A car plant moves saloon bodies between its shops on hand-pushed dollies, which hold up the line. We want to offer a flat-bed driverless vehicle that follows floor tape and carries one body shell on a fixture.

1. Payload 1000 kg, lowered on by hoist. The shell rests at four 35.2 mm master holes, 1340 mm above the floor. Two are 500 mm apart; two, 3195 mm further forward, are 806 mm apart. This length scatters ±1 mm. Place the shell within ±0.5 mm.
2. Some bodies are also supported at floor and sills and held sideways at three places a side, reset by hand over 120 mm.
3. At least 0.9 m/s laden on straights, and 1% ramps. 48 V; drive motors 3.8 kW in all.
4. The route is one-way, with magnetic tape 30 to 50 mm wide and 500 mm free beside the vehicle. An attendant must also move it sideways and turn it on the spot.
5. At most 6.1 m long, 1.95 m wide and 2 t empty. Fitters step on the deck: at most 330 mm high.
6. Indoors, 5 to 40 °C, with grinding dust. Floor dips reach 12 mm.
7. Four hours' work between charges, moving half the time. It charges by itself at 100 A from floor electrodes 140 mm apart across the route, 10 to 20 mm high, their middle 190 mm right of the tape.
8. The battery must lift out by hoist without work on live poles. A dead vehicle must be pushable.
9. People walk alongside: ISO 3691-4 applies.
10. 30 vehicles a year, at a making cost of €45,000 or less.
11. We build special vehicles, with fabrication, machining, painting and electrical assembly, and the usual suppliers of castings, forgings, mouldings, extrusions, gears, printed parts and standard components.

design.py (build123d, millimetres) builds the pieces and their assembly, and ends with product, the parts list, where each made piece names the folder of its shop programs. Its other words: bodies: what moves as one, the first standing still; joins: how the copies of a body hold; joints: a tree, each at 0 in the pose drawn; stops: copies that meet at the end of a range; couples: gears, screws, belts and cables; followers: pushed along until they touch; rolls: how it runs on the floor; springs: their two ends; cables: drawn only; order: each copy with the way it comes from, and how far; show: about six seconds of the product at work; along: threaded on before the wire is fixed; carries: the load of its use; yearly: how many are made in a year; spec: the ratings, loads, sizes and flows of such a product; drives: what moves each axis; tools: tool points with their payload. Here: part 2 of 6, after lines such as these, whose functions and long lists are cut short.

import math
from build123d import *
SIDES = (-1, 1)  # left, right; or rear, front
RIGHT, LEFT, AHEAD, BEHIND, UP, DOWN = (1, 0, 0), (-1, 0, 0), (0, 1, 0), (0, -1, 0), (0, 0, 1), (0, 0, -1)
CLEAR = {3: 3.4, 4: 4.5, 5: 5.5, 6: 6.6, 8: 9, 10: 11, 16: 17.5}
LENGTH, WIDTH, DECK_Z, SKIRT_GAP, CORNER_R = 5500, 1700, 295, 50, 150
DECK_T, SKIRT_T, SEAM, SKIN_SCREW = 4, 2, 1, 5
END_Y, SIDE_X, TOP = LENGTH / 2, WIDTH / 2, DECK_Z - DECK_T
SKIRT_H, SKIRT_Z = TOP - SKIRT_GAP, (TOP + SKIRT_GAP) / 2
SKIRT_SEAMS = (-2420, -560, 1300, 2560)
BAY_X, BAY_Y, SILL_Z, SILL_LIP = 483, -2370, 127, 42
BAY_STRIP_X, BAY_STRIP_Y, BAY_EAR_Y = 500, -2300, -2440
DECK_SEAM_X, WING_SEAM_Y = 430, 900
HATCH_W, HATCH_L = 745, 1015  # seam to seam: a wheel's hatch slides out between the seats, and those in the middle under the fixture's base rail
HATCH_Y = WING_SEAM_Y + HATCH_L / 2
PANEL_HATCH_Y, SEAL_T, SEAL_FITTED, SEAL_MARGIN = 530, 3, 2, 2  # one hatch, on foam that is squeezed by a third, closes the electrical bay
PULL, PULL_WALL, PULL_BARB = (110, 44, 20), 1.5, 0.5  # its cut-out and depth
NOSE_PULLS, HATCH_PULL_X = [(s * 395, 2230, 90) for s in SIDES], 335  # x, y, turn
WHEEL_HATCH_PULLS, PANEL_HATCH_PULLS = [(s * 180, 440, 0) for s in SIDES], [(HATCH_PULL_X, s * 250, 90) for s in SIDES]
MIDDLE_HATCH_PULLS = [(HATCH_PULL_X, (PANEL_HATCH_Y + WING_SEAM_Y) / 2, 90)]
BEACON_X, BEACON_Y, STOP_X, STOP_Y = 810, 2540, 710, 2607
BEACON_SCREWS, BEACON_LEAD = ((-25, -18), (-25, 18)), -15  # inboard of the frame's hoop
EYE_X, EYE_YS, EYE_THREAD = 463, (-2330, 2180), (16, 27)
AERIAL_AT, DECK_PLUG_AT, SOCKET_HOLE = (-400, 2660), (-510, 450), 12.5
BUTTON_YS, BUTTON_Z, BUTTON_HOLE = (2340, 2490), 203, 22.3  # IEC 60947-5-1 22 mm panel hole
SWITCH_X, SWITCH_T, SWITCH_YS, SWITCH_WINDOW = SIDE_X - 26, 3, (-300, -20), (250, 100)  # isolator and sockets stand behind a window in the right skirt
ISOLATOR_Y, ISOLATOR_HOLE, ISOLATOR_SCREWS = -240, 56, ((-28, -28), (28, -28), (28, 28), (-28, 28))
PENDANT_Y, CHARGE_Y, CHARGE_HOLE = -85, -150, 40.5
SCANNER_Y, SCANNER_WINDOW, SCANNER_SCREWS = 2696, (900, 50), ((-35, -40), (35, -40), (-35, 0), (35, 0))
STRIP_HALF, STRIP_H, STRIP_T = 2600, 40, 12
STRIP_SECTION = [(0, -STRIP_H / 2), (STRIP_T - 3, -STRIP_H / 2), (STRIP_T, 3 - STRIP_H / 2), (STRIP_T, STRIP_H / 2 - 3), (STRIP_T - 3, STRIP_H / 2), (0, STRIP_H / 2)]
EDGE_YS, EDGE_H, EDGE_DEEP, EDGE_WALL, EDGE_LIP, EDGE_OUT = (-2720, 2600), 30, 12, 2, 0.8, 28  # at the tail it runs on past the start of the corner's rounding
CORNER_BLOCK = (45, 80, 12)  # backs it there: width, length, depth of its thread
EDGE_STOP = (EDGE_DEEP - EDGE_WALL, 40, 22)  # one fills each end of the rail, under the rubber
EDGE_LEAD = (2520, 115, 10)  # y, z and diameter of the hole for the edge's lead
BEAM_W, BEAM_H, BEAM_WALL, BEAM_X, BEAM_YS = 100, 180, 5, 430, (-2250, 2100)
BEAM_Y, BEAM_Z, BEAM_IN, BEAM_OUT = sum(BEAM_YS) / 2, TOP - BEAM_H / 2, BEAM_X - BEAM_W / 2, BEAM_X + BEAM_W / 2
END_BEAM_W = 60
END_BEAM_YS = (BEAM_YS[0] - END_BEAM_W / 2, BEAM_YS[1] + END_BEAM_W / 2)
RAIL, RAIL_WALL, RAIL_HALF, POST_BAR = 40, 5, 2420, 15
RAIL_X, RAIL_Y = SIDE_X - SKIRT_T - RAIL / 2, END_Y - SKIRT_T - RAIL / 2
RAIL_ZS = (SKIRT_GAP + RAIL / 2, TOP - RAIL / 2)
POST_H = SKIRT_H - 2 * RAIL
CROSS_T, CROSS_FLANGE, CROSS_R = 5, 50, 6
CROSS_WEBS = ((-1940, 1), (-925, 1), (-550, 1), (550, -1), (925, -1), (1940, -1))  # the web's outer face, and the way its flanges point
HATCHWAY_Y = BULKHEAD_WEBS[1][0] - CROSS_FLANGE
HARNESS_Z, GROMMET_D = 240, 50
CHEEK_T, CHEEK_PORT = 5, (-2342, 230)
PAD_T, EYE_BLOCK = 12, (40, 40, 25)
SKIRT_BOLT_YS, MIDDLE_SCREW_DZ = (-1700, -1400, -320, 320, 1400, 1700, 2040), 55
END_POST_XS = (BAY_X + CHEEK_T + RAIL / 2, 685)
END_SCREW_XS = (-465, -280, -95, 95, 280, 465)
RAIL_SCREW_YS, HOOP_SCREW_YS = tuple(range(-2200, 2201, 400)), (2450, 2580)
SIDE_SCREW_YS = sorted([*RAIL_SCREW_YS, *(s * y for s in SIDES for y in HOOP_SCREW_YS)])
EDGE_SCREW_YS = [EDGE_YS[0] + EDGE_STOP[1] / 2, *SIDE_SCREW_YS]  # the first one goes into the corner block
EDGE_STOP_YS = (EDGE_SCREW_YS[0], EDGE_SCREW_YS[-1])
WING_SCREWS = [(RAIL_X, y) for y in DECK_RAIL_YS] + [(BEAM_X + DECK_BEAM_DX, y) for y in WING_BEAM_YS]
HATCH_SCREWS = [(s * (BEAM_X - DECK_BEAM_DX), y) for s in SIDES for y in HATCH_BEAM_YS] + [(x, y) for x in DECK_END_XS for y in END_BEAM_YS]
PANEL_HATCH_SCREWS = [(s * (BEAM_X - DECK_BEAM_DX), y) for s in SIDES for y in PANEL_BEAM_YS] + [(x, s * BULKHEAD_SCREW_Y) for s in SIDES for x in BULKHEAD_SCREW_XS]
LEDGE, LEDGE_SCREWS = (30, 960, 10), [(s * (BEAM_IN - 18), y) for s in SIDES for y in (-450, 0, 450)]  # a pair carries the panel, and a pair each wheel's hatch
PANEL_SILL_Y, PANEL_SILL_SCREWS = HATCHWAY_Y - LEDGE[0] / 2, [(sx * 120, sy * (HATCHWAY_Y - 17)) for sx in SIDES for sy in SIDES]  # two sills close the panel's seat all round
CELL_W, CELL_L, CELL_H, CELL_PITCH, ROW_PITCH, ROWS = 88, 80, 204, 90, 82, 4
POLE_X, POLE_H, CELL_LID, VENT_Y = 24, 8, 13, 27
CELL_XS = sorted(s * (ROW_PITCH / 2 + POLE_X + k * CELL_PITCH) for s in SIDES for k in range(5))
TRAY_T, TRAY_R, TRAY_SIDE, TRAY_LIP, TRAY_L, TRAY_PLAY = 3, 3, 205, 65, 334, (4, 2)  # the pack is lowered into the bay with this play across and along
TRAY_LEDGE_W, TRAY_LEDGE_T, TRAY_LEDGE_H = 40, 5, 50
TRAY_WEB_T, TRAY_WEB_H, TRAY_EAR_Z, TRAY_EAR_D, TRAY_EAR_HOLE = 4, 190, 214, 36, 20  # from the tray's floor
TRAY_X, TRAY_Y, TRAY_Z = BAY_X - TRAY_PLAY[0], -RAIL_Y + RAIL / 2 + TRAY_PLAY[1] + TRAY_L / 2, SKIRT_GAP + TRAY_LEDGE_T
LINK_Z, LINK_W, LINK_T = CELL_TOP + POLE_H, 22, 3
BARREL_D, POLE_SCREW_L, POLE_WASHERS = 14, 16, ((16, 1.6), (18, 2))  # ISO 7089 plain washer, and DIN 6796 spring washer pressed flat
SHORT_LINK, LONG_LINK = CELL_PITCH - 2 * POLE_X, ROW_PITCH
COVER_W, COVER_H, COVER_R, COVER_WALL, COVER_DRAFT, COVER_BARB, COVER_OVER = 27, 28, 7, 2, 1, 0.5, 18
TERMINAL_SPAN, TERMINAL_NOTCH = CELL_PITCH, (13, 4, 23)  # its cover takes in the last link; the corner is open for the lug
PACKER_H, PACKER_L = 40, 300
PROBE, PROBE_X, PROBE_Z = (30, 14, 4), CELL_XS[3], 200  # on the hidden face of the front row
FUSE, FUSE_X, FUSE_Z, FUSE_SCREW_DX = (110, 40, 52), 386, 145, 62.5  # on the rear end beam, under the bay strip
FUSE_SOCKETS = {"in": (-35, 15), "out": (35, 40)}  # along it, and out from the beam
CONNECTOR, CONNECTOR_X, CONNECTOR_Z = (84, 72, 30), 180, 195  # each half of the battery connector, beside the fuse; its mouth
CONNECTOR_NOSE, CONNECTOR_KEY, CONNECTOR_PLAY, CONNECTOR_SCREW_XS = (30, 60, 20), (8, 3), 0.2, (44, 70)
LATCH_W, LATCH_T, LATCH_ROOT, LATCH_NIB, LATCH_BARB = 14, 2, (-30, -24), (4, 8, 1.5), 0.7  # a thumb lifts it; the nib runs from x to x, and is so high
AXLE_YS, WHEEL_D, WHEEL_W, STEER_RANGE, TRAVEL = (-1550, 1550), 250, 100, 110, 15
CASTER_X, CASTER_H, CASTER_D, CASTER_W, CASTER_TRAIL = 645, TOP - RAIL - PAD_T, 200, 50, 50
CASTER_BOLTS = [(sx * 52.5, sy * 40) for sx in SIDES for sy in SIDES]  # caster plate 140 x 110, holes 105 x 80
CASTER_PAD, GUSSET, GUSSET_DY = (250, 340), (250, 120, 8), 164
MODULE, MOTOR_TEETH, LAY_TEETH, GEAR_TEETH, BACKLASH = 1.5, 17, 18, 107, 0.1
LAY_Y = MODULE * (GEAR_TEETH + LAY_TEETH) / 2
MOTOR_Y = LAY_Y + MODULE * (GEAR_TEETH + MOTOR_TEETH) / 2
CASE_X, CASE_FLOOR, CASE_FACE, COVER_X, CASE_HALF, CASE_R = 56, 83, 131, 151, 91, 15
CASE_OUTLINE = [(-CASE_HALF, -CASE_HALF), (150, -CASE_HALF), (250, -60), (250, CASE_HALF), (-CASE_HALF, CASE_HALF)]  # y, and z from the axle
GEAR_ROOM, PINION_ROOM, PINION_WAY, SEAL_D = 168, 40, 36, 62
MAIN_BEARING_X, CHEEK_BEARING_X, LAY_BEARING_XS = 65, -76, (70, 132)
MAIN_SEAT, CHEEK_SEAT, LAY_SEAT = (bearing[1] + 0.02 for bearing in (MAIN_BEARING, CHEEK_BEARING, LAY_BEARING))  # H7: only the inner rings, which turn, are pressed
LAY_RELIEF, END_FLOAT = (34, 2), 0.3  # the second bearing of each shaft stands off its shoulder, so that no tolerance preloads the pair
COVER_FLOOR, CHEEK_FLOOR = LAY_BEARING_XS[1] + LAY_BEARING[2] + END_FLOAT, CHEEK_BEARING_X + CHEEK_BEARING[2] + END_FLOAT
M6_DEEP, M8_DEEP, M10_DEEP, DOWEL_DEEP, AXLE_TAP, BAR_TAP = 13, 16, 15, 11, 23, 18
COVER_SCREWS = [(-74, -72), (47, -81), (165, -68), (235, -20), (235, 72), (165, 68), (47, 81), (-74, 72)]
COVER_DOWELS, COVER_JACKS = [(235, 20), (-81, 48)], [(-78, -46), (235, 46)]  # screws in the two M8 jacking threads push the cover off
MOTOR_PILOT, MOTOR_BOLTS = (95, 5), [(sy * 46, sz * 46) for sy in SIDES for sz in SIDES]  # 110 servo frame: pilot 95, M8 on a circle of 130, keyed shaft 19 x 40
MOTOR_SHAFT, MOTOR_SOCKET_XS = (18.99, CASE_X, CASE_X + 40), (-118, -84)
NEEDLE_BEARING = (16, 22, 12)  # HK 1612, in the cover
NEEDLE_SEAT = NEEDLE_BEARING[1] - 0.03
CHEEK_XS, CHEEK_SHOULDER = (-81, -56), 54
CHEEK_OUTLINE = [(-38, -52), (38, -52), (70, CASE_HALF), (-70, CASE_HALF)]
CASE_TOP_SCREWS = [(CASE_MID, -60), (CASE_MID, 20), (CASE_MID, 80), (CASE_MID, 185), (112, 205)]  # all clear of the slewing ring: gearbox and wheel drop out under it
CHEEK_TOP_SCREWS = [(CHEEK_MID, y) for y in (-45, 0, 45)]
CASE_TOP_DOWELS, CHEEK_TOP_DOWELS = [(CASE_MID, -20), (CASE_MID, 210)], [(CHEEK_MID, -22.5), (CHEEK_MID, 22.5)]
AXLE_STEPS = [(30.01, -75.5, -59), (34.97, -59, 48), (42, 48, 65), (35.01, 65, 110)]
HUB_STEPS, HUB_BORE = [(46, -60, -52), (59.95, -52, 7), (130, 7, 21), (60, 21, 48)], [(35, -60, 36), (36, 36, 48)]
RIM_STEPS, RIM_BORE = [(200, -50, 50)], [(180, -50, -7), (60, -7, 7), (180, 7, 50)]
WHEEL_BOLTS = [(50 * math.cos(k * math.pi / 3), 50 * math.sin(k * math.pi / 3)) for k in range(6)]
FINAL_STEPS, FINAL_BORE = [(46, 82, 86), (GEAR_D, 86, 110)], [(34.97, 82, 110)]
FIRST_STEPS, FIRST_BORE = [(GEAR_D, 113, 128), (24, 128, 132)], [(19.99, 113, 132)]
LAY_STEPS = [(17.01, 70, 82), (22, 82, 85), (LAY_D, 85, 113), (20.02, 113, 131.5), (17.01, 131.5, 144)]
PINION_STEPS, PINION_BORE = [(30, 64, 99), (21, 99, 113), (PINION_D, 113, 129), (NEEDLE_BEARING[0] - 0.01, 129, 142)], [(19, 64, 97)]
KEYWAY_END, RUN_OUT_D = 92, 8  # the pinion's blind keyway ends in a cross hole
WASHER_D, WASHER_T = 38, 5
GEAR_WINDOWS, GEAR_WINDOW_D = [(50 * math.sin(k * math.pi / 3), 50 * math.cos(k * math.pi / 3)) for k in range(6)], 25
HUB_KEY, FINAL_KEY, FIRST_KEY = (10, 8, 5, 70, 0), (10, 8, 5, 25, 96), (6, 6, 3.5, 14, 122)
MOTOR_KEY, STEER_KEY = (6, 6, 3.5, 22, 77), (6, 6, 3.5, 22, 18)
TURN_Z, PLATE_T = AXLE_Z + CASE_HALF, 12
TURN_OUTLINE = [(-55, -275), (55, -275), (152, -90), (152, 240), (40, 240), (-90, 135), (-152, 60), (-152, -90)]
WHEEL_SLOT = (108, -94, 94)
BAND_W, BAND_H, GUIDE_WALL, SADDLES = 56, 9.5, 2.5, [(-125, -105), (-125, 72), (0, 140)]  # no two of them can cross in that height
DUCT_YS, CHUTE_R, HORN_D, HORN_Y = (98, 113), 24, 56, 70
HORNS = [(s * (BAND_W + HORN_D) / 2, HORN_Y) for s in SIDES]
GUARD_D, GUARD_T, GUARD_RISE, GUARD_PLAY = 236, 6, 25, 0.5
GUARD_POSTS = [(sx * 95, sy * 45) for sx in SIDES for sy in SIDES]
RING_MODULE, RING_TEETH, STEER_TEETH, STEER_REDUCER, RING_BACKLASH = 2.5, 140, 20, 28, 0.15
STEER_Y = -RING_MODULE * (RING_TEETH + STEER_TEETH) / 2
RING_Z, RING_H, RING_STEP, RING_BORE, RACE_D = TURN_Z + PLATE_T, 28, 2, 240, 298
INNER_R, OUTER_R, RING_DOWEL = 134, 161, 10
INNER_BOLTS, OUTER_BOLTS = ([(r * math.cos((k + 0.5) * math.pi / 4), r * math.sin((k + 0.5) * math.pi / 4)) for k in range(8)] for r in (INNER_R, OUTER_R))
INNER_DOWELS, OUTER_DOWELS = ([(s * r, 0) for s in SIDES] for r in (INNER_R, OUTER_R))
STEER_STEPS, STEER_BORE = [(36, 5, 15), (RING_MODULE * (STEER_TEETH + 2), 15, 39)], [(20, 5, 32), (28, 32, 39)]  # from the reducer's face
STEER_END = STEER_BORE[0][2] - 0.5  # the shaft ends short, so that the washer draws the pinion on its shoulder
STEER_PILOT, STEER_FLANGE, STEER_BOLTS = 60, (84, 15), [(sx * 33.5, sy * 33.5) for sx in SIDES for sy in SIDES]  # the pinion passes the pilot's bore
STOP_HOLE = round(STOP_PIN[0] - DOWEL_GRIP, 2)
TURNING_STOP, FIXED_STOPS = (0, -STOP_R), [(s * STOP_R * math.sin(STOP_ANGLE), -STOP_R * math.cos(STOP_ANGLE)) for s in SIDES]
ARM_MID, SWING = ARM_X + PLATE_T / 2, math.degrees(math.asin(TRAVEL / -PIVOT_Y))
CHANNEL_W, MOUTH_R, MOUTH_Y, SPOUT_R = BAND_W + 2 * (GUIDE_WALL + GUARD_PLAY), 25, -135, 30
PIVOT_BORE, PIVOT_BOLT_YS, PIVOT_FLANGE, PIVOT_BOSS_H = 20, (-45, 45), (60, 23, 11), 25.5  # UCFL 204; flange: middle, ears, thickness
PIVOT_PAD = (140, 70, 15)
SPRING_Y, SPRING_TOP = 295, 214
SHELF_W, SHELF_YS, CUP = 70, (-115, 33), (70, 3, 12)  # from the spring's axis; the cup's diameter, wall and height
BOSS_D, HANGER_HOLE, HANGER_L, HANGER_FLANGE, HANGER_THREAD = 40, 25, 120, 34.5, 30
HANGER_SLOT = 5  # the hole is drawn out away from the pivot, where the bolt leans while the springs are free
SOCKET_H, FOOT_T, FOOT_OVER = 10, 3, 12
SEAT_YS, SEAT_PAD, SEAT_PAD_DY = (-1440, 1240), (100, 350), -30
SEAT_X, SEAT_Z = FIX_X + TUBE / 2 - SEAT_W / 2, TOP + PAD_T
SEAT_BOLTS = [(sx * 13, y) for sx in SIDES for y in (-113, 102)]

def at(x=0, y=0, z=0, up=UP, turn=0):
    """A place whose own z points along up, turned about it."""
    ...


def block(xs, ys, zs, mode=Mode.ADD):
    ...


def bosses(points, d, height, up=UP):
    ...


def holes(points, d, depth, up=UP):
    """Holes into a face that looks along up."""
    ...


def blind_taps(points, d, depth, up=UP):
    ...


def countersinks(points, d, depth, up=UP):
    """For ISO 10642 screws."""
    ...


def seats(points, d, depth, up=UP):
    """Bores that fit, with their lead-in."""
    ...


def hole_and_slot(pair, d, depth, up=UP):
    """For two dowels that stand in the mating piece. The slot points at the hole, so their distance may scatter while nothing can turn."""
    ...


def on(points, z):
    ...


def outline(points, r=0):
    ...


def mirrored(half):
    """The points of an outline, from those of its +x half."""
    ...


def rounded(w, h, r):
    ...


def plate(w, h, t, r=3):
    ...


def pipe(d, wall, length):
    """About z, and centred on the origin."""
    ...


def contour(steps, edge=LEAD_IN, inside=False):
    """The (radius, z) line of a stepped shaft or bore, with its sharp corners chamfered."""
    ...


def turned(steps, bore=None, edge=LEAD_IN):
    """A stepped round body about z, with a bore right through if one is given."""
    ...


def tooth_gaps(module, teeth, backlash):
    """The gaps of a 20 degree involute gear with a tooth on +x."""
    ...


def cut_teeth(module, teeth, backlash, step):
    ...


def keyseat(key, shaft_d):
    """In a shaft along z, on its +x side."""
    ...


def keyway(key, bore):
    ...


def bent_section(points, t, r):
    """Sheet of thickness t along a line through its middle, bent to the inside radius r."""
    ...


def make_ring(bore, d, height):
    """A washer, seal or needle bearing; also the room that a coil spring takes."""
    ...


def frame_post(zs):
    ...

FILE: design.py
def make_skirt_post():
    """Solid, to give the skirt's bolt its thread."""
    with BuildPart() as post:
        Box(POST_BAR, RAIL, POST_H)
        holes([(POST_BAR / 2, 0, 0)], 8, POST_BAR, RIGHT)
    return post.part


def make_middle_post():
    return frame_post([-MIDDLE_SCREW_DZ, MIDDLE_SCREW_DZ])


def make_end_post():
    return frame_post([0])


def make_bay_cheek():
    """Its x and y are the vehicle's y and z; notched over the low hoop."""
    rear, step, front = -RAIL_Y - RAIL / 2, -RAIL_Y + RAIL / 2, END_BEAM_YS[0] - END_BEAM_W / 2
    with BuildPart() as cheek:
        extrude(outline([(step, SKIRT_GAP), (front, SKIRT_GAP), (front, TOP), (rear, TOP), (rear, SKIRT_GAP + RAIL), (step, SKIRT_GAP + RAIL)]), CHEEK_T, dir=UP)
        holes([(*CHEEK_PORT, CHEEK_T)], GROMMET_D, CHEEK_T)
    return cheek.part


def make_tray_ledge():
    """The battery pack stands on it; its turned-up end, whose outer face is on y = 0, is the pack's stop."""
    t = TRAY_LEDGE_T
    with BuildPart() as strip:
        extrude(Plane.YZ * bent_section([(-TRAY_L - 2 * TRAY_PLAY[1] - t, t / 2), (-t / 2, t / 2), (-t / 2, TRAY_LEDGE_H)], t, t), TRAY_LEDGE_W / 2, both=True)
    return strip.part


def make_caster_pad():
    """The swivel axis is on the origin."""
    inner = BEAM_OUT - CASTER_X
    with BuildPart() as pad:
        extrude(outline([(inner, -CASTER_PAD[1] / 2), (inner + CASTER_PAD[0], -CASTER_PAD[1] / 2), (inner + CASTER_PAD[0], CASTER_PAD[1] / 2), (inner, CASTER_PAD[1] / 2)], 3), PAD_T, dir=UP)
        holes(on(CASTER_BOLTS, PAD_T), 10, PAD_T)
    return pad.part


def make_caster_gusset():
    """Takes the caster's moment down to the beam's lower flange; its y is the vehicle's up."""
    w, h, t = GUSSET
    with BuildPart() as gusset:
        extrude(outline([(0, 0), (0, -h), (15, -h), (w, -10), (w, 0)]), t, dir=UP)
    return gusset.part


def make_pivot_pad():
    with BuildPart() as pad:
        Box(*PIVOT_PAD)
        holes([(y, 0, PIVOT_PAD[2] / 2) for y in PIVOT_BOLT_YS], 10, PIVOT_PAD[2])
    return pad.part


def make_spring_bracket():
    """Fills the corner of beam and cross member; the spring's axis is on the origin."""
    x, y, edge = BEAM_IN - ARM_MID, CROSS_WEBS[-1][0] - CROSS_T - AXLE_YS[1] - SPRING_Y, CUP[0] / 2 + 7
    with BuildPart() as bracket:
        extrude(outline([(-edge, -edge), (x, -edge), (x, y - 8), (x - 8, y), (x - 40, y), (-edge, CUP[0] / 2)]), PAD_T, dir=UP)
        with BuildSketch(), Locations((0, HANGER_SLOT / 2)):
            SlotCenterToCenter(HANGER_SLOT, HANGER_HOLE, rotation=90)
        extrude(amount=PAD_T, mode=Mode.SUBTRACT)
    return bracket.part


def make_spring_cup():
    with BuildPart() as cup:
        pipe(*CUP)
    return cup.part


def make_seat_pad():
    with BuildPart() as pad:
        plate(*SEAT_PAD, PAD_T)
        holes([(SEAT_X - BEAM_X + x, y - SEAT_PAD_DY, PAD_T) for x, y in SEAT_BOLTS], 10, PAD_T)
    return pad.part


def make_eye_block():
    with BuildPart() as body:
        Box(*EYE_BLOCK)
        holes([(0, 0, EYE_BLOCK[2] / 2)], EYE_THREAD[0], EYE_BLOCK[2])
    return body.part


def ledge(length, screw):
    with BuildPart() as bar:
        Box(LEDGE[0], length, LEDGE[2])
        holes([(x - BEAM_IN + LEDGE[0] / 2, y, LEDGE[2] / 2) for x, y in LEDGE_SCREWS if x > 0], screw, LEDGE[2])
    return bar.part


def make_panel_ledge():
    return ledge(2 * PANEL_SILL_Y - LEDGE[0], 6)


def make_panel_sill():
    with BuildPart() as bar:
        Box(2 * BEAM_IN, LEDGE[0], LEDGE[2])
        holes([(x, y - PANEL_SILL_Y, LEDGE[2] / 2) for x, y in PANEL_SILL_SCREWS if y > 0], 6, LEDGE[2])
    return bar.part


def make_hatch_ledge():
    return ledge(LEDGE[1], SKIN_SCREW)


def make_switch_plate():
    """Welded between the right rails, so far in that nothing on it stands out of the skirt. Its x and y are the vehicle's y and z, from the skirt's middle."""
    with BuildPart() as body:
        block(SWITCH_YS, (-POST_H / 2, POST_H / 2), (0, SWITCH_T))
        for y, d in ((ISOLATOR_Y, ISOLATOR_HOLE), (CHARGE_Y, CHARGE_HOLE), (PENDANT_Y, BUTTON_HOLE)):
            holes([(y, 0, SWITCH_T)], d, SWITCH_T)
        holes([(ISOLATOR_Y + y, z, SWITCH_T) for y, z in ISOLATOR_SCREWS], CLEAR[4], SWITCH_T)
    return body.part


def make_scanner_shelf():
    with BuildPart() as shelf:
        plate(120, 100, CHEEK_T)
        holes(on(SCANNER_SCREWS, CHEEK_T), CLEAR[5], CHEEK_T)
    return shelf.part


# ---------------------------------------------------------------- deck and skirts

def between(points, y0, y1):
    return [p for p in points if y0 < p[1] < y1]


def deck_wing(y0, y1, extra=()):
    """The right-hand deck plate from y0 to y1; turned over, it is the left-hand one. extra: (x, y, diameter) of more holes."""
    with BuildPart() as wing:
        with BuildSketch():
            with Locations((DECK_SEAM_X + SEAM / 2, y0)):
                Rectangle(SIDE_X, y1 - y0, align=(Align.MIN, Align.MIN))
            for corner in between([((HATCH_W + SEAM) / 2, end * HATCH_Y) for end in SIDES], y0, y1):
                with Locations(corner):
                    Rectangle(SIDE_X, HATCH_L - SEAM, align=(Align.MIN, Align.CENTER))  # reaches in to the wheel's hatch
            RectangleRounded(WIDTH, LENGTH, CORNER_R, mode=Mode.INTERSECT)
            with Locations(*((BEAM_IN, y + SEAT_PAD_DY) for y in SEAT_YS)):
                RectangleRounded(2 * SEAT_PAD[0] + 14, SEAT_PAD[1] + 14, 6, mode=Mode.SUBTRACT)
            for x, start, stop in ((BAY_X, -END_Y, BAY_Y), (BAY_STRIP_X + SEAM, BAY_EAR_Y - SEAM, BAY_STRIP_Y + SEAM)):
                with Locations((0, start)):
                    Rectangle(x, stop - start, align=(Align.MIN, Align.MIN), mode=Mode.SUBTRACT)
        extrude(amount=DECK_T)
        holes(on(between(WING_SCREWS, y0, y1), DECK_T), CLEAR[SKIN_SCREW], DECK_T)
        for x, y, d in extra:
            holes([(x, y, DECK_T)], d, DECK_T)
    return wing.part


def corner_holes(end):
    return [(STOP_X, end * STOP_Y, BUTTON_HOLE), (BEACON_X + BEACON_LEAD, end * BEACON_Y, 10), *((BEACON_X + x, end * BEACON_Y + y, CLEAR[4]) for x, y in BEACON_SCREWS)]


def make_rear_wing():
    return deck_wing(-END_Y, -WING_SEAM_Y - SEAM / 2, corner_holes(-1))


def make_front_wing():
    return deck_wing(WING_SEAM_Y + SEAM / 2, END_Y, [*corner_holes(1), (EYE_X, EYE_YS[1], CLEAR[EYE_THREAD[0]])])


def make_right_wing():
    return deck_wing(SEAM / 2 - WING_SEAM_Y, WING_SEAM_Y - SEAM / 2)


def make_left_wing():
    return deck_wing(SEAM / 2 - WING_SEAM_Y, WING_SEAM_Y - SEAM / 2, [(-DECK_PLUG_AT[0], DECK_PLUG_AT[1], SOCKET_HOLE)])


def deck_hatch(width, y0, y1, screws, pulls=(), extra=()):
    """From seam to seam; an edge at the vehicle's end has no seam."""
    with BuildPart() as hatch:
        block(((SEAM - width) / 2, (width - SEAM) / 2), (y0 + SEAM / 2, y1 - SEAM / 2 * (y1 < END_Y)), (0, DECK_T))
        holes(on(between(screws, y0, y1), DECK_T), CLEAR[SKIN_SCREW], DECK_T)
        for x, y, turn in pulls:
            extrude(at(x, y, turn=turn) * rounded(*PULL[:2], 6), DECK_T, mode=Mode.SUBTRACT)
        for x, y, d in extra:
            holes([(x, y, DECK_T)], d, DECK_T)
    return hatch.part


def make_tail_plate():
    return deck_hatch(2 * DECK_SEAM_X, BAY_STRIP_Y + SEAM / 2, -WING_SEAM_Y - HATCH_L, HATCH_SCREWS)


def make_wheel_hatch():
    return deck_hatch(HATCH_W, -HATCH_L / 2, HATCH_L / 2, LEDGE_SCREWS, WHEEL_HATCH_PULLS)


def make_middle_hatch():
    return deck_hatch(2 * DECK_SEAM_X, PANEL_HATCH_Y, WING_SEAM_Y, HATCH_SCREWS, MIDDLE_HATCH_PULLS)


def make_panel_hatch():
    """Its seams lie outside the seal, over the beams and bulkheads; its pulls are bedded in sealant."""
    return deck_hatch(2 * DECK_SEAM_X, -PANEL_HATCH_Y, PANEL_HATCH_Y, PANEL_HATCH_SCREWS, PANEL_HATCH_PULLS)


def make_hatch_seal():
    """Closed-cell foam, in one piece, stuck under the panel's hatch."""
    with BuildPart() as seal:
        plate(2 * (DECK_SEAM_X - SEAL_MARGIN), 2 * (PANEL_HATCH_Y - SEAL_MARGIN), SEAL_T)
        extrude(rounded(2 * (BEAM_IN + 1.5 * BEAM_WALL + SEAL_MARGIN), 2 * (HATCHWAY_Y + SEAL_MARGIN), 6), SEAL_T, mode=Mode.SUBTRACT)
        holes(on(PANEL_HATCH_SCREWS, SEAL_T), CLEAR[SKIN_SCREW], SEAL_T)
    return seal.part


def make_nose_plate():
    return deck_hatch(2 * DECK_SEAM_X, WING_SEAM_Y + HATCH_L, END_Y, HATCH_SCREWS, NOSE_PULLS, [(*AERIAL_AT, SOCKET_HOLE)])


def make_hatch_pull():
    """A closed dish with a lip for the fingers; its barbs snap under the hatch."""
    (w, h), depth, t = (size - 0.4 for size in PULL[:2]), PULL[2], PULL_WALL
    with BuildPart() as pull:
        plate(PULL[0] + 10, PULL[1] + 10, t, 10)
        extrude(rounded(w, h, 6), -depth)
        extrude(rounded(w - 2 * t, h - 2 * t, 6 - t), t - depth, mode=Mode.SUBTRACT)
        extrude(Pos(0, -7) * rounded(w - 2 * t, h - 2 * t - 14, 6 - t), t, mode=Mode.SUBTRACT)
        for s in SIDES:
            tip = PULL[1] / 2 + PULL_BARB
            extrude(Plane.YZ * outline([(s * h / 2, -DECK_T), (s * tip, -DECK_T), (s * tip, -DECK_T - 0.6), (s * h / 2, -DECK_T - 5)]), 15, both=True)
    return pull.part


def make_bay_strip():
    """The two lifting eyes hold it; the battery's plug and fuse lie under it."""
    with BuildPart() as strip:
        extrude(outline(mirrored([(BAY_X, BAY_Y), (BAY_X, BAY_EAR_Y), (BAY_STRIP_X, BAY_EAR_Y), (BAY_STRIP_X, BAY_STRIP_Y)])), DECK_T, dir=UP)
        holes([(s * EYE_X, EYE_YS[0], DECK_T) for s in SIDES], CLEAR[EYE_THREAD[0]], DECK_T)
    return strip.part


def side_panel(k, extra=()):
    """The skirt between two seams; its x and y are the vehicle's y and z. extra: (y, z, diameter) of more holes."""
    y0, y1 = SKIRT_SEAMS[k] + SEAM / 2, SKIRT_SEAMS[k + 1] - SEAM / 2
    screws = [(y, z, CLEAR[SKIN_SCREW]) for y in SIDE_SCREW_YS for z in RAIL_ZS] + [(0, SKIRT_Z + s * MIDDLE_SCREW_DZ, CLEAR[SKIN_SCREW]) for s in SIDES] + [(y, SKIRT_Z, CLEAR[8]) for y in SKIRT_BOLT_YS]
    with BuildPart() as panel:
        with BuildSketch():
            with Locations((y0, SKIRT_GAP)):
                Rectangle(y1 - y0, SKIRT_H, align=(Align.MIN, Align.MIN))
            for y, z, d in [*screws, *extra]:
                if y0 < y < y1:
                    with Locations((y, z)):
                        Circle(d / 2, mode=Mode.SUBTRACT)
        extrude(amount=SKIRT_T)
    return panel.part


def make_rear_skirt():
    return side_panel(0)


def make_middle_skirt():
    return side_panel(1)


def make_isolator_skirt():
    blank = side_panel(1)
    with BuildPart() as panel:
        add(blank)
        extrude(Pos(sum(SWITCH_YS) / 2, SKIRT_Z) * rounded(*SWITCH_WINDOW, 10), SKIRT_T, mode=Mode.SUBTRACT)
    return panel.part


def make_front_skirt():
    return side_panel(2, [EDGE_LEAD])


def make_button_skirt():
    return side_panel(2, [EDGE_LEAD, *((y, BUTTON_Z, BUTTON_HOLE) for y in BUTTON_YS)])


def corner_cover(seam_y):
    """Rolled round the corner at +x, +y, from the side seam to the end opening; centred on z = 0, so that it can be turned over."""
    x, y = SIDE_X - SKIRT_T / 2, END_Y - SKIRT_T / 2
    zs = [z - SKIRT_Z for z in RAIL_ZS]
    with BuildPart() as cover:
        extrude(bent_section([(BAY_X, y), (x, y), (x, seam_y + SEAM / 2)], SKIRT_T, CORNER_R - SKIRT_T), SKIRT_H / 2, both=True)
        holes([(x, END_Y, z) for x in END_POST_XS for z in (0, *zs)], CLEAR[SKIN_SCREW], SKIRT_T, AHEAD)
        holes([(SIDE_X, y, z) for y in HOOP_SCREW_YS if y > seam_y for z in zs], CLEAR[SKIN_SCREW], SKIRT_T, RIGHT)
    return cover.part


def make_rear_corner():
    return corner_cover(-SKIRT_SEAMS[0])


def make_front_corner():
    return corner_cover(SKIRT_SEAMS[-1])


def make_sill():
    """Closes the rear end under the battery opening; its y is the vehicle's up."""
    with BuildPart() as sill:
        extrude(Plane.YZ * bent_section([(SKIRT_GAP, SKIRT_T / 2), (SILL_Z - SKIRT_T / 2, SKIRT_T / 2), (SILL_Z - SKIRT_T / 2, SILL_LIP)], SKIRT_T, SKIRT_T), BAY_X - SEAM / 2, both=True)
        holes([(x, RAIL_ZS[0], SKIRT_T) for x in END_SCREW_XS], CLEAR[SKIN_SCREW], SKIRT_T)
    return sill.part


def make_nose_panel():
    with BuildPart() as panel:
        with BuildSketch():
            with Locations((0, SKIRT_Z)):
                Rectangle(2 * BAY_X - SEAM, SKIRT_H)
                RectangleRounded(*SCANNER_WINDOW, 10, mode=Mode.SUBTRACT)
        extrude(amount=SKIRT_T)
        holes([(x, z, SKIRT_T) for x in END_SCREW_XS for z in RAIL_ZS], CLEAR[SKIN_SCREW], SKIRT_T)
    return panel.part


def make_rubbing_strip():
    with BuildPart() as strip:
        extrude(Plane.XZ * outline(STRIP_SECTION), STRIP_HALF, both=True)
        countersinks([(STRIP_T, y, 0) for y in SIDE_SCREW_YS], SKIN_SCREW, STRIP_T, RIGHT)
    return strip.part


def edge_rail_section():
    inner = EDGE_H / 2 - EDGE_WALL
    half = [(0, EDGE_H / 2), (EDGE_DEEP, EDGE_H / 2), (EDGE_DEEP, inner - EDGE_LIP), (EDGE_DEEP - EDGE_WALL, inner - EDGE_LIP), (EDGE_DEEP - EDGE_WALL, inner), (EDGE_WALL, inner)]
    return half + [(x, -z) for x, z in half[::-1]]


def make_edge_rail():
    """The safety edge's foot snaps behind its lips."""
    with BuildPart() as rail:
        extrude(Plane.XZ.offset(-EDGE_YS[0]) * outline(edge_rail_section()), EDGE_YS[1] - EDGE_YS[0], dir=AHEAD)
        holes([(EDGE_WALL, y, 0) for y in EDGE_SCREW_YS], CLEAR[SKIN_SCREW], EDGE_WALL, RIGHT)
    return rail.part


def make_safety_edge():
    """It switches within 3 mm, and gives 13 more before anything hard meets the obstacle. Its soft ends run over the stops, for which only its foot is cut back."""
    inner = EDGE_H / 2 - EDGE_WALL
    half = [(6, inner - 1.5), (8, inner), (EDGE_DEEP - EDGE_WALL, inner), (EDGE_DEEP - EDGE_WALL, inner - EDGE_LIP), (EDGE_DEEP, inner - EDGE_LIP), (EDGE_DEEP, inner + 1), (EDGE_OUT - 5, inner + 1), (EDGE_OUT, inner - 5)]
    with BuildPart() as edge:
        extrude(Plane.XZ.offset(-EDGE_YS[0]) * outline(half + [(x, -z) for x, z in half[::-1]]), EDGE_YS[1] - EDGE_YS[0], dir=AHEAD)
        for y in EDGE_STOP_YS:
            block((0, EDGE_DEEP), (y - EDGE_STOP[1] / 2, y + EDGE_STOP[1] / 2), (-EDGE_H / 2, EDGE_H / 2), Mode.SUBTRACT)
    return edge.part


def make_edge_stop():
    """Keeps the safety edge's foot from sliding along its rail, and ends flush with the rail's lips."""
    with BuildPart() as stop:
        Box(*EDGE_STOP)
        countersinks([(EDGE_STOP[0] / 2, 0, 0)], SKIN_SCREW, EDGE_STOP[0], RIGHT)
    return stop.part


def make_corner_block():
    """Stands between the tail's rounded corner and the end of an edge's rail, whose last screw it holds."""
    width, length, deep = CORNER_BLOCK
    with BuildPart() as body:
        block((-width, 0), (EDGE_YS[0], EDGE_YS[0] + length), (-EDGE_H / 2, EDGE_H / 2))
        with Locations((-CORNER_R, CORNER_R - END_Y, 0)):
            Cylinder(CORNER_R + SEAM / 2, 2 * EDGE_H, mode=Mode.SUBTRACT)
        blind_taps([(0, EDGE_STOP_YS[0], 0)], SKIN_SCREW, deep, RIGHT)
    return body.part


def make_beacon_base():
    with BuildPart() as base:
        turned([(78, 0, 20)], edge=2)
        holes(on(BEACON_SCREWS, 0), 4, 12, DOWN)
    return base.part


def make_beacon_dome():
    with BuildPart() as dome:
        with BuildSketch(Plane.XZ):
            with BuildLine():
                side = Polyline((0, 76), (0, 20), (37, 20), (35, 46))
                TangentArc(side @ 1, (8, 76), tangent=side % 1)
                Line((8, 76), (0, 76))
            make_face()
        revolve(axis=Axis.Z)
    return dome.part


def make_stop_switch():
    with BuildPart() as switch:
        plate(32, 32, 3)
        bosses([(0, 0, -40)], 22, 40)
        bosses([(0, 0, 3)], 20, 9)
    return switch.part


def make_stop_button():
    with BuildPart() as button:
        turned([(18, 12, 18), (34, 18, 26), (40, 26, 37)], edge=3)
    return button.part


def make_skirt_button():
    """Lower than the rubbing strip."""
    with BuildPart() as button:
        turned([(22, -38, 0), (30, 0, 7), (23, 7, STRIP_T - 1)], edge=1)
    return button.part


def make_skirt_socket(d, cap_d):
    """With its cap on."""
    with BuildPart() as body:
        turned([(d, -38, 0), (cap_d + 5, 0, 5), (cap_d, 5, 22)], edge=1)
    return body.part


def make_isolator():
    with BuildPart() as switch:
        plate(72, 72, 4, 6)
        bosses([(0, 0, -55)], ISOLATOR_HOLE - 2, 55)
        bosses([(0, 0, 4)], 44, 6)
        block((-22, 22), (-6, 6), (10, 22))
        holes(on(ISOLATOR_SCREWS, 4), CLEAR[4], 4)
    return switch.part


def make_lifting_eye():
    """DIN 580 M16: 700 kg each, and 500 kg on a sling at 45 degrees."""
    with BuildPart() as eye:
        turned([(EYE_THREAD[0], -EYE_THREAD[1], 0), (35, 0, 13)], edge=1)
        with Locations(at(0, 0, 32, RIGHT)):
            Torus(24.5, 7)
    return eye.part

def make_aerial():
    with BuildPart() as aerial:
        turned([(12, -18, 0), (26, 0, 8), (14, 8, 18)], edge=1)
        with Locations(Pos(0, 0, 13) * Rot(0, 30, 0)):
            Cone(5.5, 4, 62, align=(Align.CENTER, Align.CENTER, Align.MIN))
    return aerial.part


def make_deck_plug():
    with BuildPart() as plug:
        turned([(12, -18, 0), (22, 0, 6), (18, 6, 34), (10, 34, 42)], edge=1)
    return plug.part


# ---------------------------------------------------------------- battery

def make_battery_tray():
    """A channel; with its two sides welded on, it is a tight pan for spilt lye."""
    y = (TRAY_L - TRAY_T) / 2
    with BuildPart() as tray:
        extrude(Plane.YZ * bent_section([(-y, TRAY_LIP), (-y, TRAY_T / 2), (y, TRAY_T / 2), (y, TRAY_LIP)], TRAY_T, TRAY_R), TRAY_X - TRAY_T, both=True)
    return tray.part


def make_tray_side():
    with BuildPart() as side:
        plate(TRAY_L, TRAY_SIDE, TRAY_T, TRAY_T + TRAY_R)
    return side.part


def make_tray_web():
    """Stands between the two blocks of cells; a hoist lifts the whole pack by its ears. Its x and y are the vehicle's y and z."""
    y, lip = TRAY_L / 2 - TRAY_T, TRAY_LIP - TRAY_T
    half = [(y - 6, 0), (y, 6), (y, lip), (ROW_PITCH + TRAY_EAR_D / 2, TRAY_WEB_H)]
    with BuildPart() as web:
        with BuildSketch():
            add(outline(mirrored(half)))
            with Locations(*((s * ROW_PITCH, TRAY_EAR_Z) for s in SIDES)):
                Rectangle(TRAY_EAR_D, TRAY_EAR_Z - TRAY_WEB_H, align=(Align.CENTER, Align.MAX))
                Circle(TRAY_EAR_D / 2)
                Circle(TRAY_EAR_HOLE / 2, mode=Mode.SUBTRACT)
        extrude(amount=TRAY_WEB_T)
    return web.part


def make_side_packer():
    with BuildPart() as packer:
        Box(TRAY_X - TRAY_T - CELL_XS[-1] - CELL_W / 2 - 1, PACKER_L, PACKER_H)
    return packer.part


def make_middle_packer():
    with BuildPart() as packer:
        Box(CELL_XS[5] - (CELL_W + TRAY_WEB_T) / 2 - 1, PACKER_L, PACKER_H)
    return packer.part


def make_cell():
    """Its plus pole is at -x."""
    with BuildPart() as cell:
        plate(CELL_W - 1, CELL_L - 1, CELL_H - CELL_LID, 5)
        chamfer(cell.faces().sort_by(Axis.Z)[0].edges(), 2)
        extrude(Pos(0, 0, CELL_H - CELL_LID) * rounded(CELL_W, CELL_L, 5), CELL_LID)
        bosses([(s * POLE_X, 0, CELL_H) for s in SIDES], 18, POLE_H)
        bosses([(0, VENT_Y, CELL_H)], 18, 14)  # vent cap
        holes([(s * POLE_X, 0, CELL_H + POLE_H) for s in SIDES], 8, 13)
        with Locations(*(at(-POLE_X, -VENT_Y, CELL_H, turn=turn) for turn in (0, 90))):
            Box(10, 2, 1, mode=Mode.SUBTRACT)  # the plus sign
    return cell.part


def make_cell_probe():
    with BuildPart() as probe:
        plate(*PROBE)
    return probe.part


def link(span):
    with BuildPart() as bar:
        plate(span + 24, LINK_W, LINK_T)
        holes([(s * span / 2, 0, LINK_T) for s in SIDES], CLEAR[8], LINK_T)
    return bar.part


def make_short_link():
    return link(SHORT_LINK)


def make_long_link():
    return link(LONG_LINK)


def cover_hood(span, wall):
    """The outside of a link's cover, or with a wall the room within it."""
    with BuildPart() as hood:
        with BuildSketch():
            RectangleRounded(span + 2 * (COVER_OVER - wall), COVER_W - 2 * wall, COVER_R - wall)
        extrude(amount=COVER_H - wall, taper=COVER_DRAFT)
        fillet(hood.faces().sort_by(Axis.Z)[-1].edges(), COVER_R - 1 - wall)
    return hood.part


def link_cover(span, link_span):
    """It stands on the cells, and its soft barbs snap under the link, which lies at its -x end."""
    outside, room = cover_hood(span, 0), cover_hood(span, COVER_WALL)
    back, tip = COVER_W / 2 - COVER_WALL / 2, LINK_W / 2 - COVER_BARB
    with BuildPart() as cover:
        add(outside)
        add(room, mode=Mode.SUBTRACT)
        for s in SIDES:
            barb = outline([(s * back, POLE_H - 5), (s * tip, POLE_H - 0.6), (s * tip, POLE_H), (s * back, POLE_H)])
            extrude(Plane.YZ.offset((link_span - span) / 2) * barb, link_span / 2 - 10, both=True)
        if span > link_span:
            block((span / 2 - TERMINAL_NOTCH[0], span), (TERMINAL_NOTCH[1], COVER_W), (0, TERMINAL_NOTCH[2]), Mode.SUBTRACT)
    return cover.part


def make_short_cover():
    return link_cover(SHORT_LINK, SHORT_LINK)


def make_long_cover():
    return link_cover(LONG_LINK, LONG_LINK)


def make_terminal_cover():
    return link_cover(TERMINAL_SPAN, SHORT_LINK)


def make_battery_fuse():
    """Its y is the vehicle's up."""
    w, h, depth = FUSE
    with BuildPart() as fuse:
        plate(2 * FUSE_SCREW_DX + 15, h, FOOT_T)
        plate(w, h, depth)
        bosses([(x, h / 2, z) for x, z in FUSE_SOCKETS.values()], 18, SOCKET_H, AHEAD)
        holes([(s * FUSE_SCREW_DX, 0, FOOT_T) for s in SIDES], CLEAR[4], FOOT_T)
    return fuse.part


def connector_nose(play):
    """The section that goes into the socket, seen along x; the groove lets it in one way only."""
    with BuildSketch() as section:
        with Locations((0, CONNECTOR[2] / 2)):
            RectangleRounded(CONNECTOR_NOSE[1] - 2 * play, CONNECTOR_NOSE[2] - 2 * play, 3)
        with Locations((0, (CONNECTOR[2] + CONNECTOR_NOSE[2]) / 2)):
            Rectangle(CONNECTOR_KEY[0] + 2 * play, 2 * (CONNECTOR_KEY[1] + play), mode=Mode.SUBTRACT)
    return Plane.YZ * section.sketch


def make_battery_socket():
    """The vehicle's half of the connector; its mouth is on x = 0, and its y is the vehicle's up."""
    length, w, t = CONNECTOR
    with BuildPart() as body:
        extrude(Pos(length / 2, 0) * rounded(length, w, 3), t)
        extrude(connector_nose(0), CONNECTOR_NOSE[0] + 1, dir=RIGHT, mode=Mode.SUBTRACT)
        block(LATCH_NIB[:2], (-LATCH_W / 2, LATCH_W / 2), (t, t + LATCH_NIB[2]))
        holes([(x, 0, t) for x in CONNECTOR_SCREW_XS], CLEAR[6], t)
    return body.part


def make_battery_plug():
    """The pack's half, with shrouded contacts, a latch and a handle; it leaves with the pack."""
    (length, w, t), nose = CONNECTOR, CONNECTOR_NOSE[0]
    back, (root, free), hook, arm = nose - length, LATCH_ROOT, LATCH_NIB[1], t + LATCH_T
    tip = t + LATCH_NIB[2] - LATCH_BARB
    latch = outline([(root, t), (free, t), (free, arm), (hook, arm), (hook, tip), (hook + 1, tip), (hook + 8, arm + LATCH_T), (root, arm + LATCH_T)])
    with BuildPart() as plug:
        extrude(Pos(back / 2, 0) * rounded(-back, w, 3), t)
        extrude(connector_nose(CONNECTOR_PLAY), nose, dir=RIGHT)
        block((back + 10, back + 22), (-w / 2, w / 2), (t, t + 22))
        block((back + 10, back + 22), (6 - w / 2, w / 2 - 6), (t, t + 16), Mode.SUBTRACT)
        extrude(Plane.XZ * latch, LATCH_W / 2, both=True)
    return plug.part


def make_cable_lug(bore):
    """Its insulated barrel points along +y."""
    with BuildPart() as lug:
        bosses([(0, 0, 0)], bore + 11, LINK_T)
        block((-6, 6), (0, 16), (0, LINK_T))
        bosses([(0, 14, BARREL_D / 2 + 0.2)], BARREL_D, 16, AHEAD)
        holes([(0, 0, LINK_T)], bore, LINK_T)
    return lug.part


# ---------------------------------------------------------------- drive unit
# The gearbox's pieces are built with z along the wheel's axis (the unit's x), x along the unit's y, and y up from the axle.

def case_top(points):
    return [(y, CASE_HALF, x) for x, y in points]


def make_gear_case():
    """Packed with grease; its cover goes on with liquid gasket."""
    with BuildPart() as case:
        extrude(Pos(0, 0, CASE_X) * outline(CASE_OUTLINE, CASE_R), CASE_FACE - CASE_X, dir=UP)
        holes([(0, 0, CASE_FACE), (LAY_Y, 0, CASE_FACE)], GEAR_ROOM, CASE_FACE - CASE_FLOOR)
        holes([(MOTOR_Y, 0, CASE_FACE)], PINION_ROOM, CASE_FACE - CASE_FLOOR)
        seats([(0, 0, CASE_FLOOR)], MAIN_SEAT, CASE_FLOOR - MAIN_BEARING_X)
        seats([(0, 0, CASE_X)], SEAL_D, MAIN_BEARING_X - CASE_X, DOWN)
        seats([(LAY_Y, 0, CASE_FLOOR)], LAY_SEAT, CASE_FLOOR - LAY_BEARING_XS[0])
        holes([(LAY_Y, 0, LAY_BEARING_XS[0])], *LAY_RELIEF)
        holes([(MOTOR_Y, 0, CASE_FLOOR)], PINION_WAY, CASE_FLOOR - CASE_X)
        seats([(MOTOR_Y, 0, CASE_X)], *MOTOR_PILOT, DOWN)
        blind_taps([(MOTOR_Y + y, z, CASE_X) for y, z in MOTOR_BOLTS], 8, M8_DEEP, DOWN)
        blind_taps(on(COVER_SCREWS, CASE_FACE), 6, M6_DEEP)
        holes(on(COVER_DOWELS, CASE_FACE), 6, DOWEL_DEEP)
        blind_taps(case_top(CASE_TOP_SCREWS), 8, M8_DEEP, AHEAD)
        hole_and_slot(case_top(CASE_TOP_DOWELS), 6, DOWEL_DEEP, AHEAD)
    return case.part


def make_gear_cover():
    with BuildPart() as cover:
        extrude(Pos(0, 0, CASE_FACE) * outline(CASE_OUTLINE, CASE_R), COVER_X - CASE_FACE, dir=UP)
        seats([(LAY_Y, 0, CASE_FACE)], LAY_SEAT, COVER_FLOOR - CASE_FACE, DOWN)
        holes([(LAY_Y, 0, COVER_FLOOR)], *LAY_RELIEF, DOWN)
        seats([(MOTOR_Y, 0, CASE_FACE)], NEEDLE_SEAT, NEEDLE_BEARING[2], DOWN)
        holes(on(COVER_SCREWS, COVER_X), CLEAR[6], COVER_X - CASE_FACE)
        holes(on(COVER_JACKS, COVER_X), 8, COVER_X - CASE_FACE)
        hole_and_slot(on(COVER_DOWELS, CASE_FACE), 6, DOWEL_DEEP, DOWN)
        holes(on(COVER_DOWELS[:1], COVER_X), 6, COVER_X - CASE_FACE)  # right through, to let the air out
    return cover.part


def make_wheel_cheek():
    with BuildPart() as cheek:
        extrude(Pos(0, 0, CHEEK_XS[0]) * outline(CHEEK_OUTLINE, CASE_R), CHEEK_XS[1] - CHEEK_XS[0], dir=UP)
        seats([(0, 0, CHEEK_XS[0])], CHEEK_SEAT, CHEEK_FLOOR - CHEEK_XS[0], DOWN)
        holes([(0, 0, CHEEK_XS[0])], CHEEK_SHOULDER, CHEEK_XS[1] - CHEEK_XS[0], DOWN)
        blind_taps(case_top(CHEEK_TOP_SCREWS), 8, M8_DEEP, AHEAD)
        hole_and_slot(case_top(CHEEK_TOP_DOWELS), 6, DOWEL_DEEP, AHEAD)
    return cheek.part


def make_axle():
    with BuildPart() as axle:
        turned(AXLE_STEPS)
        keyseat(HUB_KEY, HUB_BORE[0][0])
        keyseat(FINAL_KEY, FINAL_BORE[0][0])
        blind_taps([(0, 0, AXLE_STEPS[0][1])], 10, AXLE_TAP, DOWN)
    return axle.part


def make_end_washer():
    return make_ring(CLEAR[10], WASHER_D, WASHER_T)


def make_wheel_hub():
    with BuildPart() as hub:
        turned(HUB_STEPS, HUB_BORE)
        keyway(HUB_KEY, HUB_BORE)
        holes(on(WHEEL_BOLTS, HUB_STEPS[2][2]), 10, HUB_STEPS[2][2] - HUB_STEPS[2][1])
    return hub.part


def make_wheel_rim():
    """The iron centre of the bought wheel."""
    with BuildPart() as rim:
        turned(RIM_STEPS, RIM_BORE)
        holes(on(WHEEL_BOLTS, RIM_BORE[1][2]), CLEAR[10], RIM_BORE[1][2] - RIM_BORE[1][1])
    return rim.part


def make_tyre():
    with BuildPart() as tyre:
        Cylinder(WHEEL_D / 2, WHEEL_W)
        fillet(tyre.edges().filter_by(GeomType.CIRCLE), 8)
        holes([(0, 0, WHEEL_W / 2)], RIM_STEPS[0][0], WHEEL_W)
    return tyre.part


def gear(steps, bore, toothed, key):
    with BuildPart() as wheel:
        turned(steps, bore)
        keyway(key, bore)
        holes(on(GEAR_WINDOWS, toothed[2]), GEAR_WINDOW_D, toothed[2] - toothed[1])
        cut_teeth(MODULE, GEAR_TEETH, BACKLASH, toothed)
    return wheel.part


def make_final_gear():
    return gear(FINAL_STEPS, FINAL_BORE, FINAL_STEPS[1], FINAL_KEY)


def make_first_gear():
    return gear(FIRST_STEPS, FIRST_BORE, FIRST_STEPS[0], FIRST_KEY)


def make_layshaft():
    with BuildPart() as shaft:
        turned(LAY_STEPS)
        keyseat(FIRST_KEY, FIRST_BORE[0][0])
        cut_teeth(MODULE, LAY_TEETH, BACKLASH, LAY_STEPS[2])
    return shaft.part


def make_motor_pinion():
    """Its cup is keyed on the motor's shaft, and its journal runs in the cover, just beyond the teeth."""
    (d, z0, z1), r = PINION_BORE[0], PINION_STEPS[0][0] / 2
    with BuildPart() as pinion:
        turned(PINION_STEPS)
        revolve(Plane.XZ * outline([(0, z0), *contour(PINION_BORE, inside=True)[:2], (d / 2, z1), (0, z1)]), Axis.Z, mode=Mode.SUBTRACT)
        holes([(r, 0, KEYWAY_END)], RUN_OUT_D, r, RIGHT)
        keyway(MOTOR_KEY, [(d, z0, KEYWAY_END)])
        holes([(-r, 0, MOTOR_KEY[4])], 6, r, LEFT)
        cut_teeth(MODULE, MOTOR_TEETH, BACKLASH, PINION_STEPS[2])
    return pinion.part


def make_traction_stator():
    with BuildPart() as stator:
        extrude(Pos(0, 0, CASE_X - 12) * outline([(-55, -55), (55, -55), (55, 55), (-55, 55)], 6), 12, dir=UP)
        turned([(104, -124, CASE_X - 12), (MOTOR_PILOT[0] - 0.03, CASE_X - 12, CASE_X + 4)], [(20.1, -124, -100), (64, -100, 20), (20.1, 20, CASE_X + 4)])
        block((-14, 22), (48, 80), MOTOR_SOCKET_XS)  # power socket
        holes(on(MOTOR_BOLTS, CASE_X), CLEAR[8], 12)
    return stator.part


def make_traction_rotor():
    with BuildPart() as rotor:
        turned([(10, -196, -170), (20, -170, -98), (63, -98, 18), (20, 18, CASE_X), MOTOR_SHAFT])
        keyseat(MOTOR_KEY, PINION_BORE[0][0])
    return rotor.part


def make_traction_brake():
    with BuildPart() as brake:
        turned([(100, -174, -124)], [(20.6, -174, -124)], edge=2)
        bosses([(0, 46, -149)], 14, 9, AHEAD)  # socket
    return brake.part


def make_traction_encoder():
    with BuildPart() as encoder:
        turned([(76, -204, -174)], edge=3)
        holes([(0, 0, -174)], 10.2, 23)
        bosses([(-16, 28, -189)], 14, 14, AHEAD)  # socket
    return encoder.part


def make_turning_plate():
    """The slewing ring's dowels and the steering motor's pilot set the centre distance of the steering gears."""
    width, y0, y1 = WHEEL_SLOT
    with BuildPart() as body:
        extrude(outline(TURN_OUTLINE, 15), PLATE_T, dir=UP)
        extrude(outline([(-width / 2, y0), (width / 2, y0), (width / 2, y1), (-width / 2, y1)], 8), PLATE_T, dir=UP, mode=Mode.SUBTRACT)
        extrude(outline(mirrored([(CHANNEL_W / 2, 0), (CHANNEL_W / 2, DUCT_YS[1] + GUIDE_WALL + GUARD_PLAY)]), 3), PLATE_T, dir=UP, mode=Mode.SUBTRACT)  # for the cable chute
        holes(on(INNER_BOLTS, PLATE_T), 8, PLATE_T)
        hole_and_slot(on(INNER_DOWELS, PLATE_T), RING_DOWEL, PLATE_T)
        holes(on(GUARD_POSTS + SADDLES, PLATE_T), 4, PLATE_T)
        holes(on(CASE_TOP_DOWELS + CHEEK_TOP_DOWELS, PLATE_T), 6, PLATE_T)
        countersinks(on(CASE_TOP_SCREWS + CHEEK_TOP_SCREWS, PLATE_T), 8, PLATE_T)
        seats([(0, STEER_Y, 0)], STEER_PILOT, PLATE_T, DOWN)
        holes([(x, STEER_Y + y, PLATE_T) for x, y in STEER_BOLTS], 6, PLATE_T)
        holes([(*TURNING_STOP, PLATE_T)], STOP_HOLE, PLATE_T)
    return body.part


def make_cable_saddle():
    """The tie passes through its two ears."""
    with BuildPart() as saddle:
        plate(22, 15, 9)
        block((-5, 5), (-8, 8), (2, 9), Mode.SUBTRACT)
        block((-11, 11), (-3, 3), (5, 7), Mode.SUBTRACT)
        holes([(0, 0, 2)], CLEAR[4], 2)
    return saddle.part


def make_wheel_guard():
    """The motor cables slide on it, clear of the tyre; the chute stands in its notch."""
    with BuildPart() as guard:
        bosses([(0, 0, 0)], GUARD_D, GUARD_T)
        block((-CHANNEL_W / 2, CHANNEL_W / 2), (DUCT_YS[0] - CHUTE_R - GUARD_PLAY, GUARD_D), (0, GUARD_T), Mode.SUBTRACT)
        holes(on(HORNS, GUARD_T), 4, GUARD_T)
        countersinks(on(GUARD_POSTS, GUARD_T), 4, GUARD_T)
    return guard.part


def chute_section(wall):
    """The cables' way up through the chute and over onto the wheel's guard, so much larger all round; in y and z."""
    y, back, front, bottom = DUCT_YS[0] - CHUTE_R, DUCT_YS[0] - wall, DUCT_YS[1] + wall, -GUARD_T - GUARD_RISE - PLATE_T
    with BuildSketch() as section:
        add(outline([(y, -CHUTE_R), (back, -CHUTE_R), (back, bottom), (front, bottom), (front, BAND_H), (y, BAND_H)]))
        with Locations((y, -CHUTE_R)):
            Circle(CHUTE_R - wall, mode=Mode.SUBTRACT)
    return Plane.YZ * section.sketch


def make_cable_chute():
    """Leads the motor cables up through the turning plate; as the wheel steers, they wrap round one of its horns. These stand on the guard, on z = 0."""
    duct, way = chute_section(GUIDE_WALL), chute_section(0)
    with BuildPart() as chute:
        extrude(duct, BAND_W / 2 + GUIDE_WALL, both=True)
        block([x for x, _ in HORNS], (DUCT_YS[0] - CHUTE_R, DUCT_YS[1] + GUIDE_WALL), (0, BAND_H))
        extrude(way, BAND_W / 2, both=True, mode=Mode.SUBTRACT)
        bosses(on(HORNS, 0), HORN_D, BAND_H)
        Cylinder(GUARD_D / 2, 4 * GUARD_RISE, mode=Mode.INTERSECT)
        countersinks(on(HORNS, BAND_H), 4, BAND_H)
    return chute.part


def make_slewing_ring():
    with BuildPart() as ring:
        turned([(RACE_D, 0, 11), (RACE_D + 6, 11, 19), (RACE_D, 19, RING_H)], [(RING_BORE, 0, RING_H)])
        holes(on(INNER_BOLTS, RING_H), CLEAR[8], RING_H)
        holes(on(INNER_BOLTS, RING_H), 15, 9)
        holes(on(INNER_DOWELS, 0), RING_DOWEL, DOWEL_DEEP, DOWN)
    return ring.part


def make_ring_gear():
    """The outer ring; a tooth space faces the pinion."""
    top = RING_STEP + RING_H
    with BuildPart() as ring:
        turned([(RING_MODULE * (RING_TEETH + 2), RING_STEP, top)], [(RACE_D + 0.1, RING_STEP, 10.98), (RACE_D + 6.1, 10.98, 19.02), (RACE_D + 0.1, 19.02, top)], edge=0)
        holes(on(OUTER_BOLTS, top), 8, 18)
        holes(on(OUTER_DOWELS, top), RING_DOWEL, DOWEL_DEEP)
        gaps = [Pos(0, 0, RING_STEP) * gap.rotate(Axis.Z, 180 / RING_TEETH) for gap in tooth_gaps(RING_MODULE, RING_TEETH, RING_BACKLASH)]
        extrude(gaps, RING_H, dir=UP, mode=Mode.SUBTRACT)
    return ring.part


def make_steering_pinion():
    with BuildPart() as pinion:
        turned(STEER_STEPS, STEER_BORE)
        keyway(STEER_KEY, STEER_BORE)
        cut_teeth(RING_MODULE, STEER_TEETH, RING_BACKLASH, STEER_STEPS[1])
    return pinion.part


def make_steering_reducer():
    """The steering gear motor hangs from z = 0. It is screwed on from below, and comes off with its pinion."""
    size, t = STEER_FLANGE
    with BuildPart() as case:
        extrude(rounded(size, size, 6), -t)
        turned([(72, -80, -t), (STEER_PILOT - 0.03, -t, 4)])
        holes([(0, 0, 4)], 25.1, 84)
        holes([(0, 0, -22)], 58, 48)
        holes(on(STEER_BOLTS, 0), CLEAR[6], t)
    return case.part


def make_steering_output():
    """The shaft with its planet carrier."""
    with BuildPart() as shaft:
        turned([(57, -68, -22.05), (25, -22.05, STEER_BORE[0][1]), (19.99, STEER_BORE[0][1], STEER_END)])
        holes([(0, 0, STEER_END)], 8, 19)
        holes([(0, 0, -68)], 14.2, 22, DOWN)
        keyseat(STEER_KEY, STEER_BORE[0][0])
    return shaft.part


def make_steering_stator():
    with BuildPart() as stator:
        turned([(80, -160, -80)], edge=2)
        holes([(0, 0, -80)], 14.1, 80)
        holes([(0, 0, -94)], 45, 52)
        bosses([(-38, 0, -116)], 16, 12, LEFT)  # power socket
    return stator.part


def make_steering_rotor():
    """With the sun wheel on its end."""
    with BuildPart() as rotor:
        turned([(8, -174, -158), (14, -158, -145), (44, -145, -95), (14, -95, -47)])
    return rotor.part


def make_steering_encoder():
    with BuildPart() as encoder:
        turned([(64, -182, -160)], edge=2)
        holes([(0, 0, -160)], 8.2, 15)
        bosses([(-28, 0, -171)], 13, 12, LEFT)  # socket
    return encoder.part
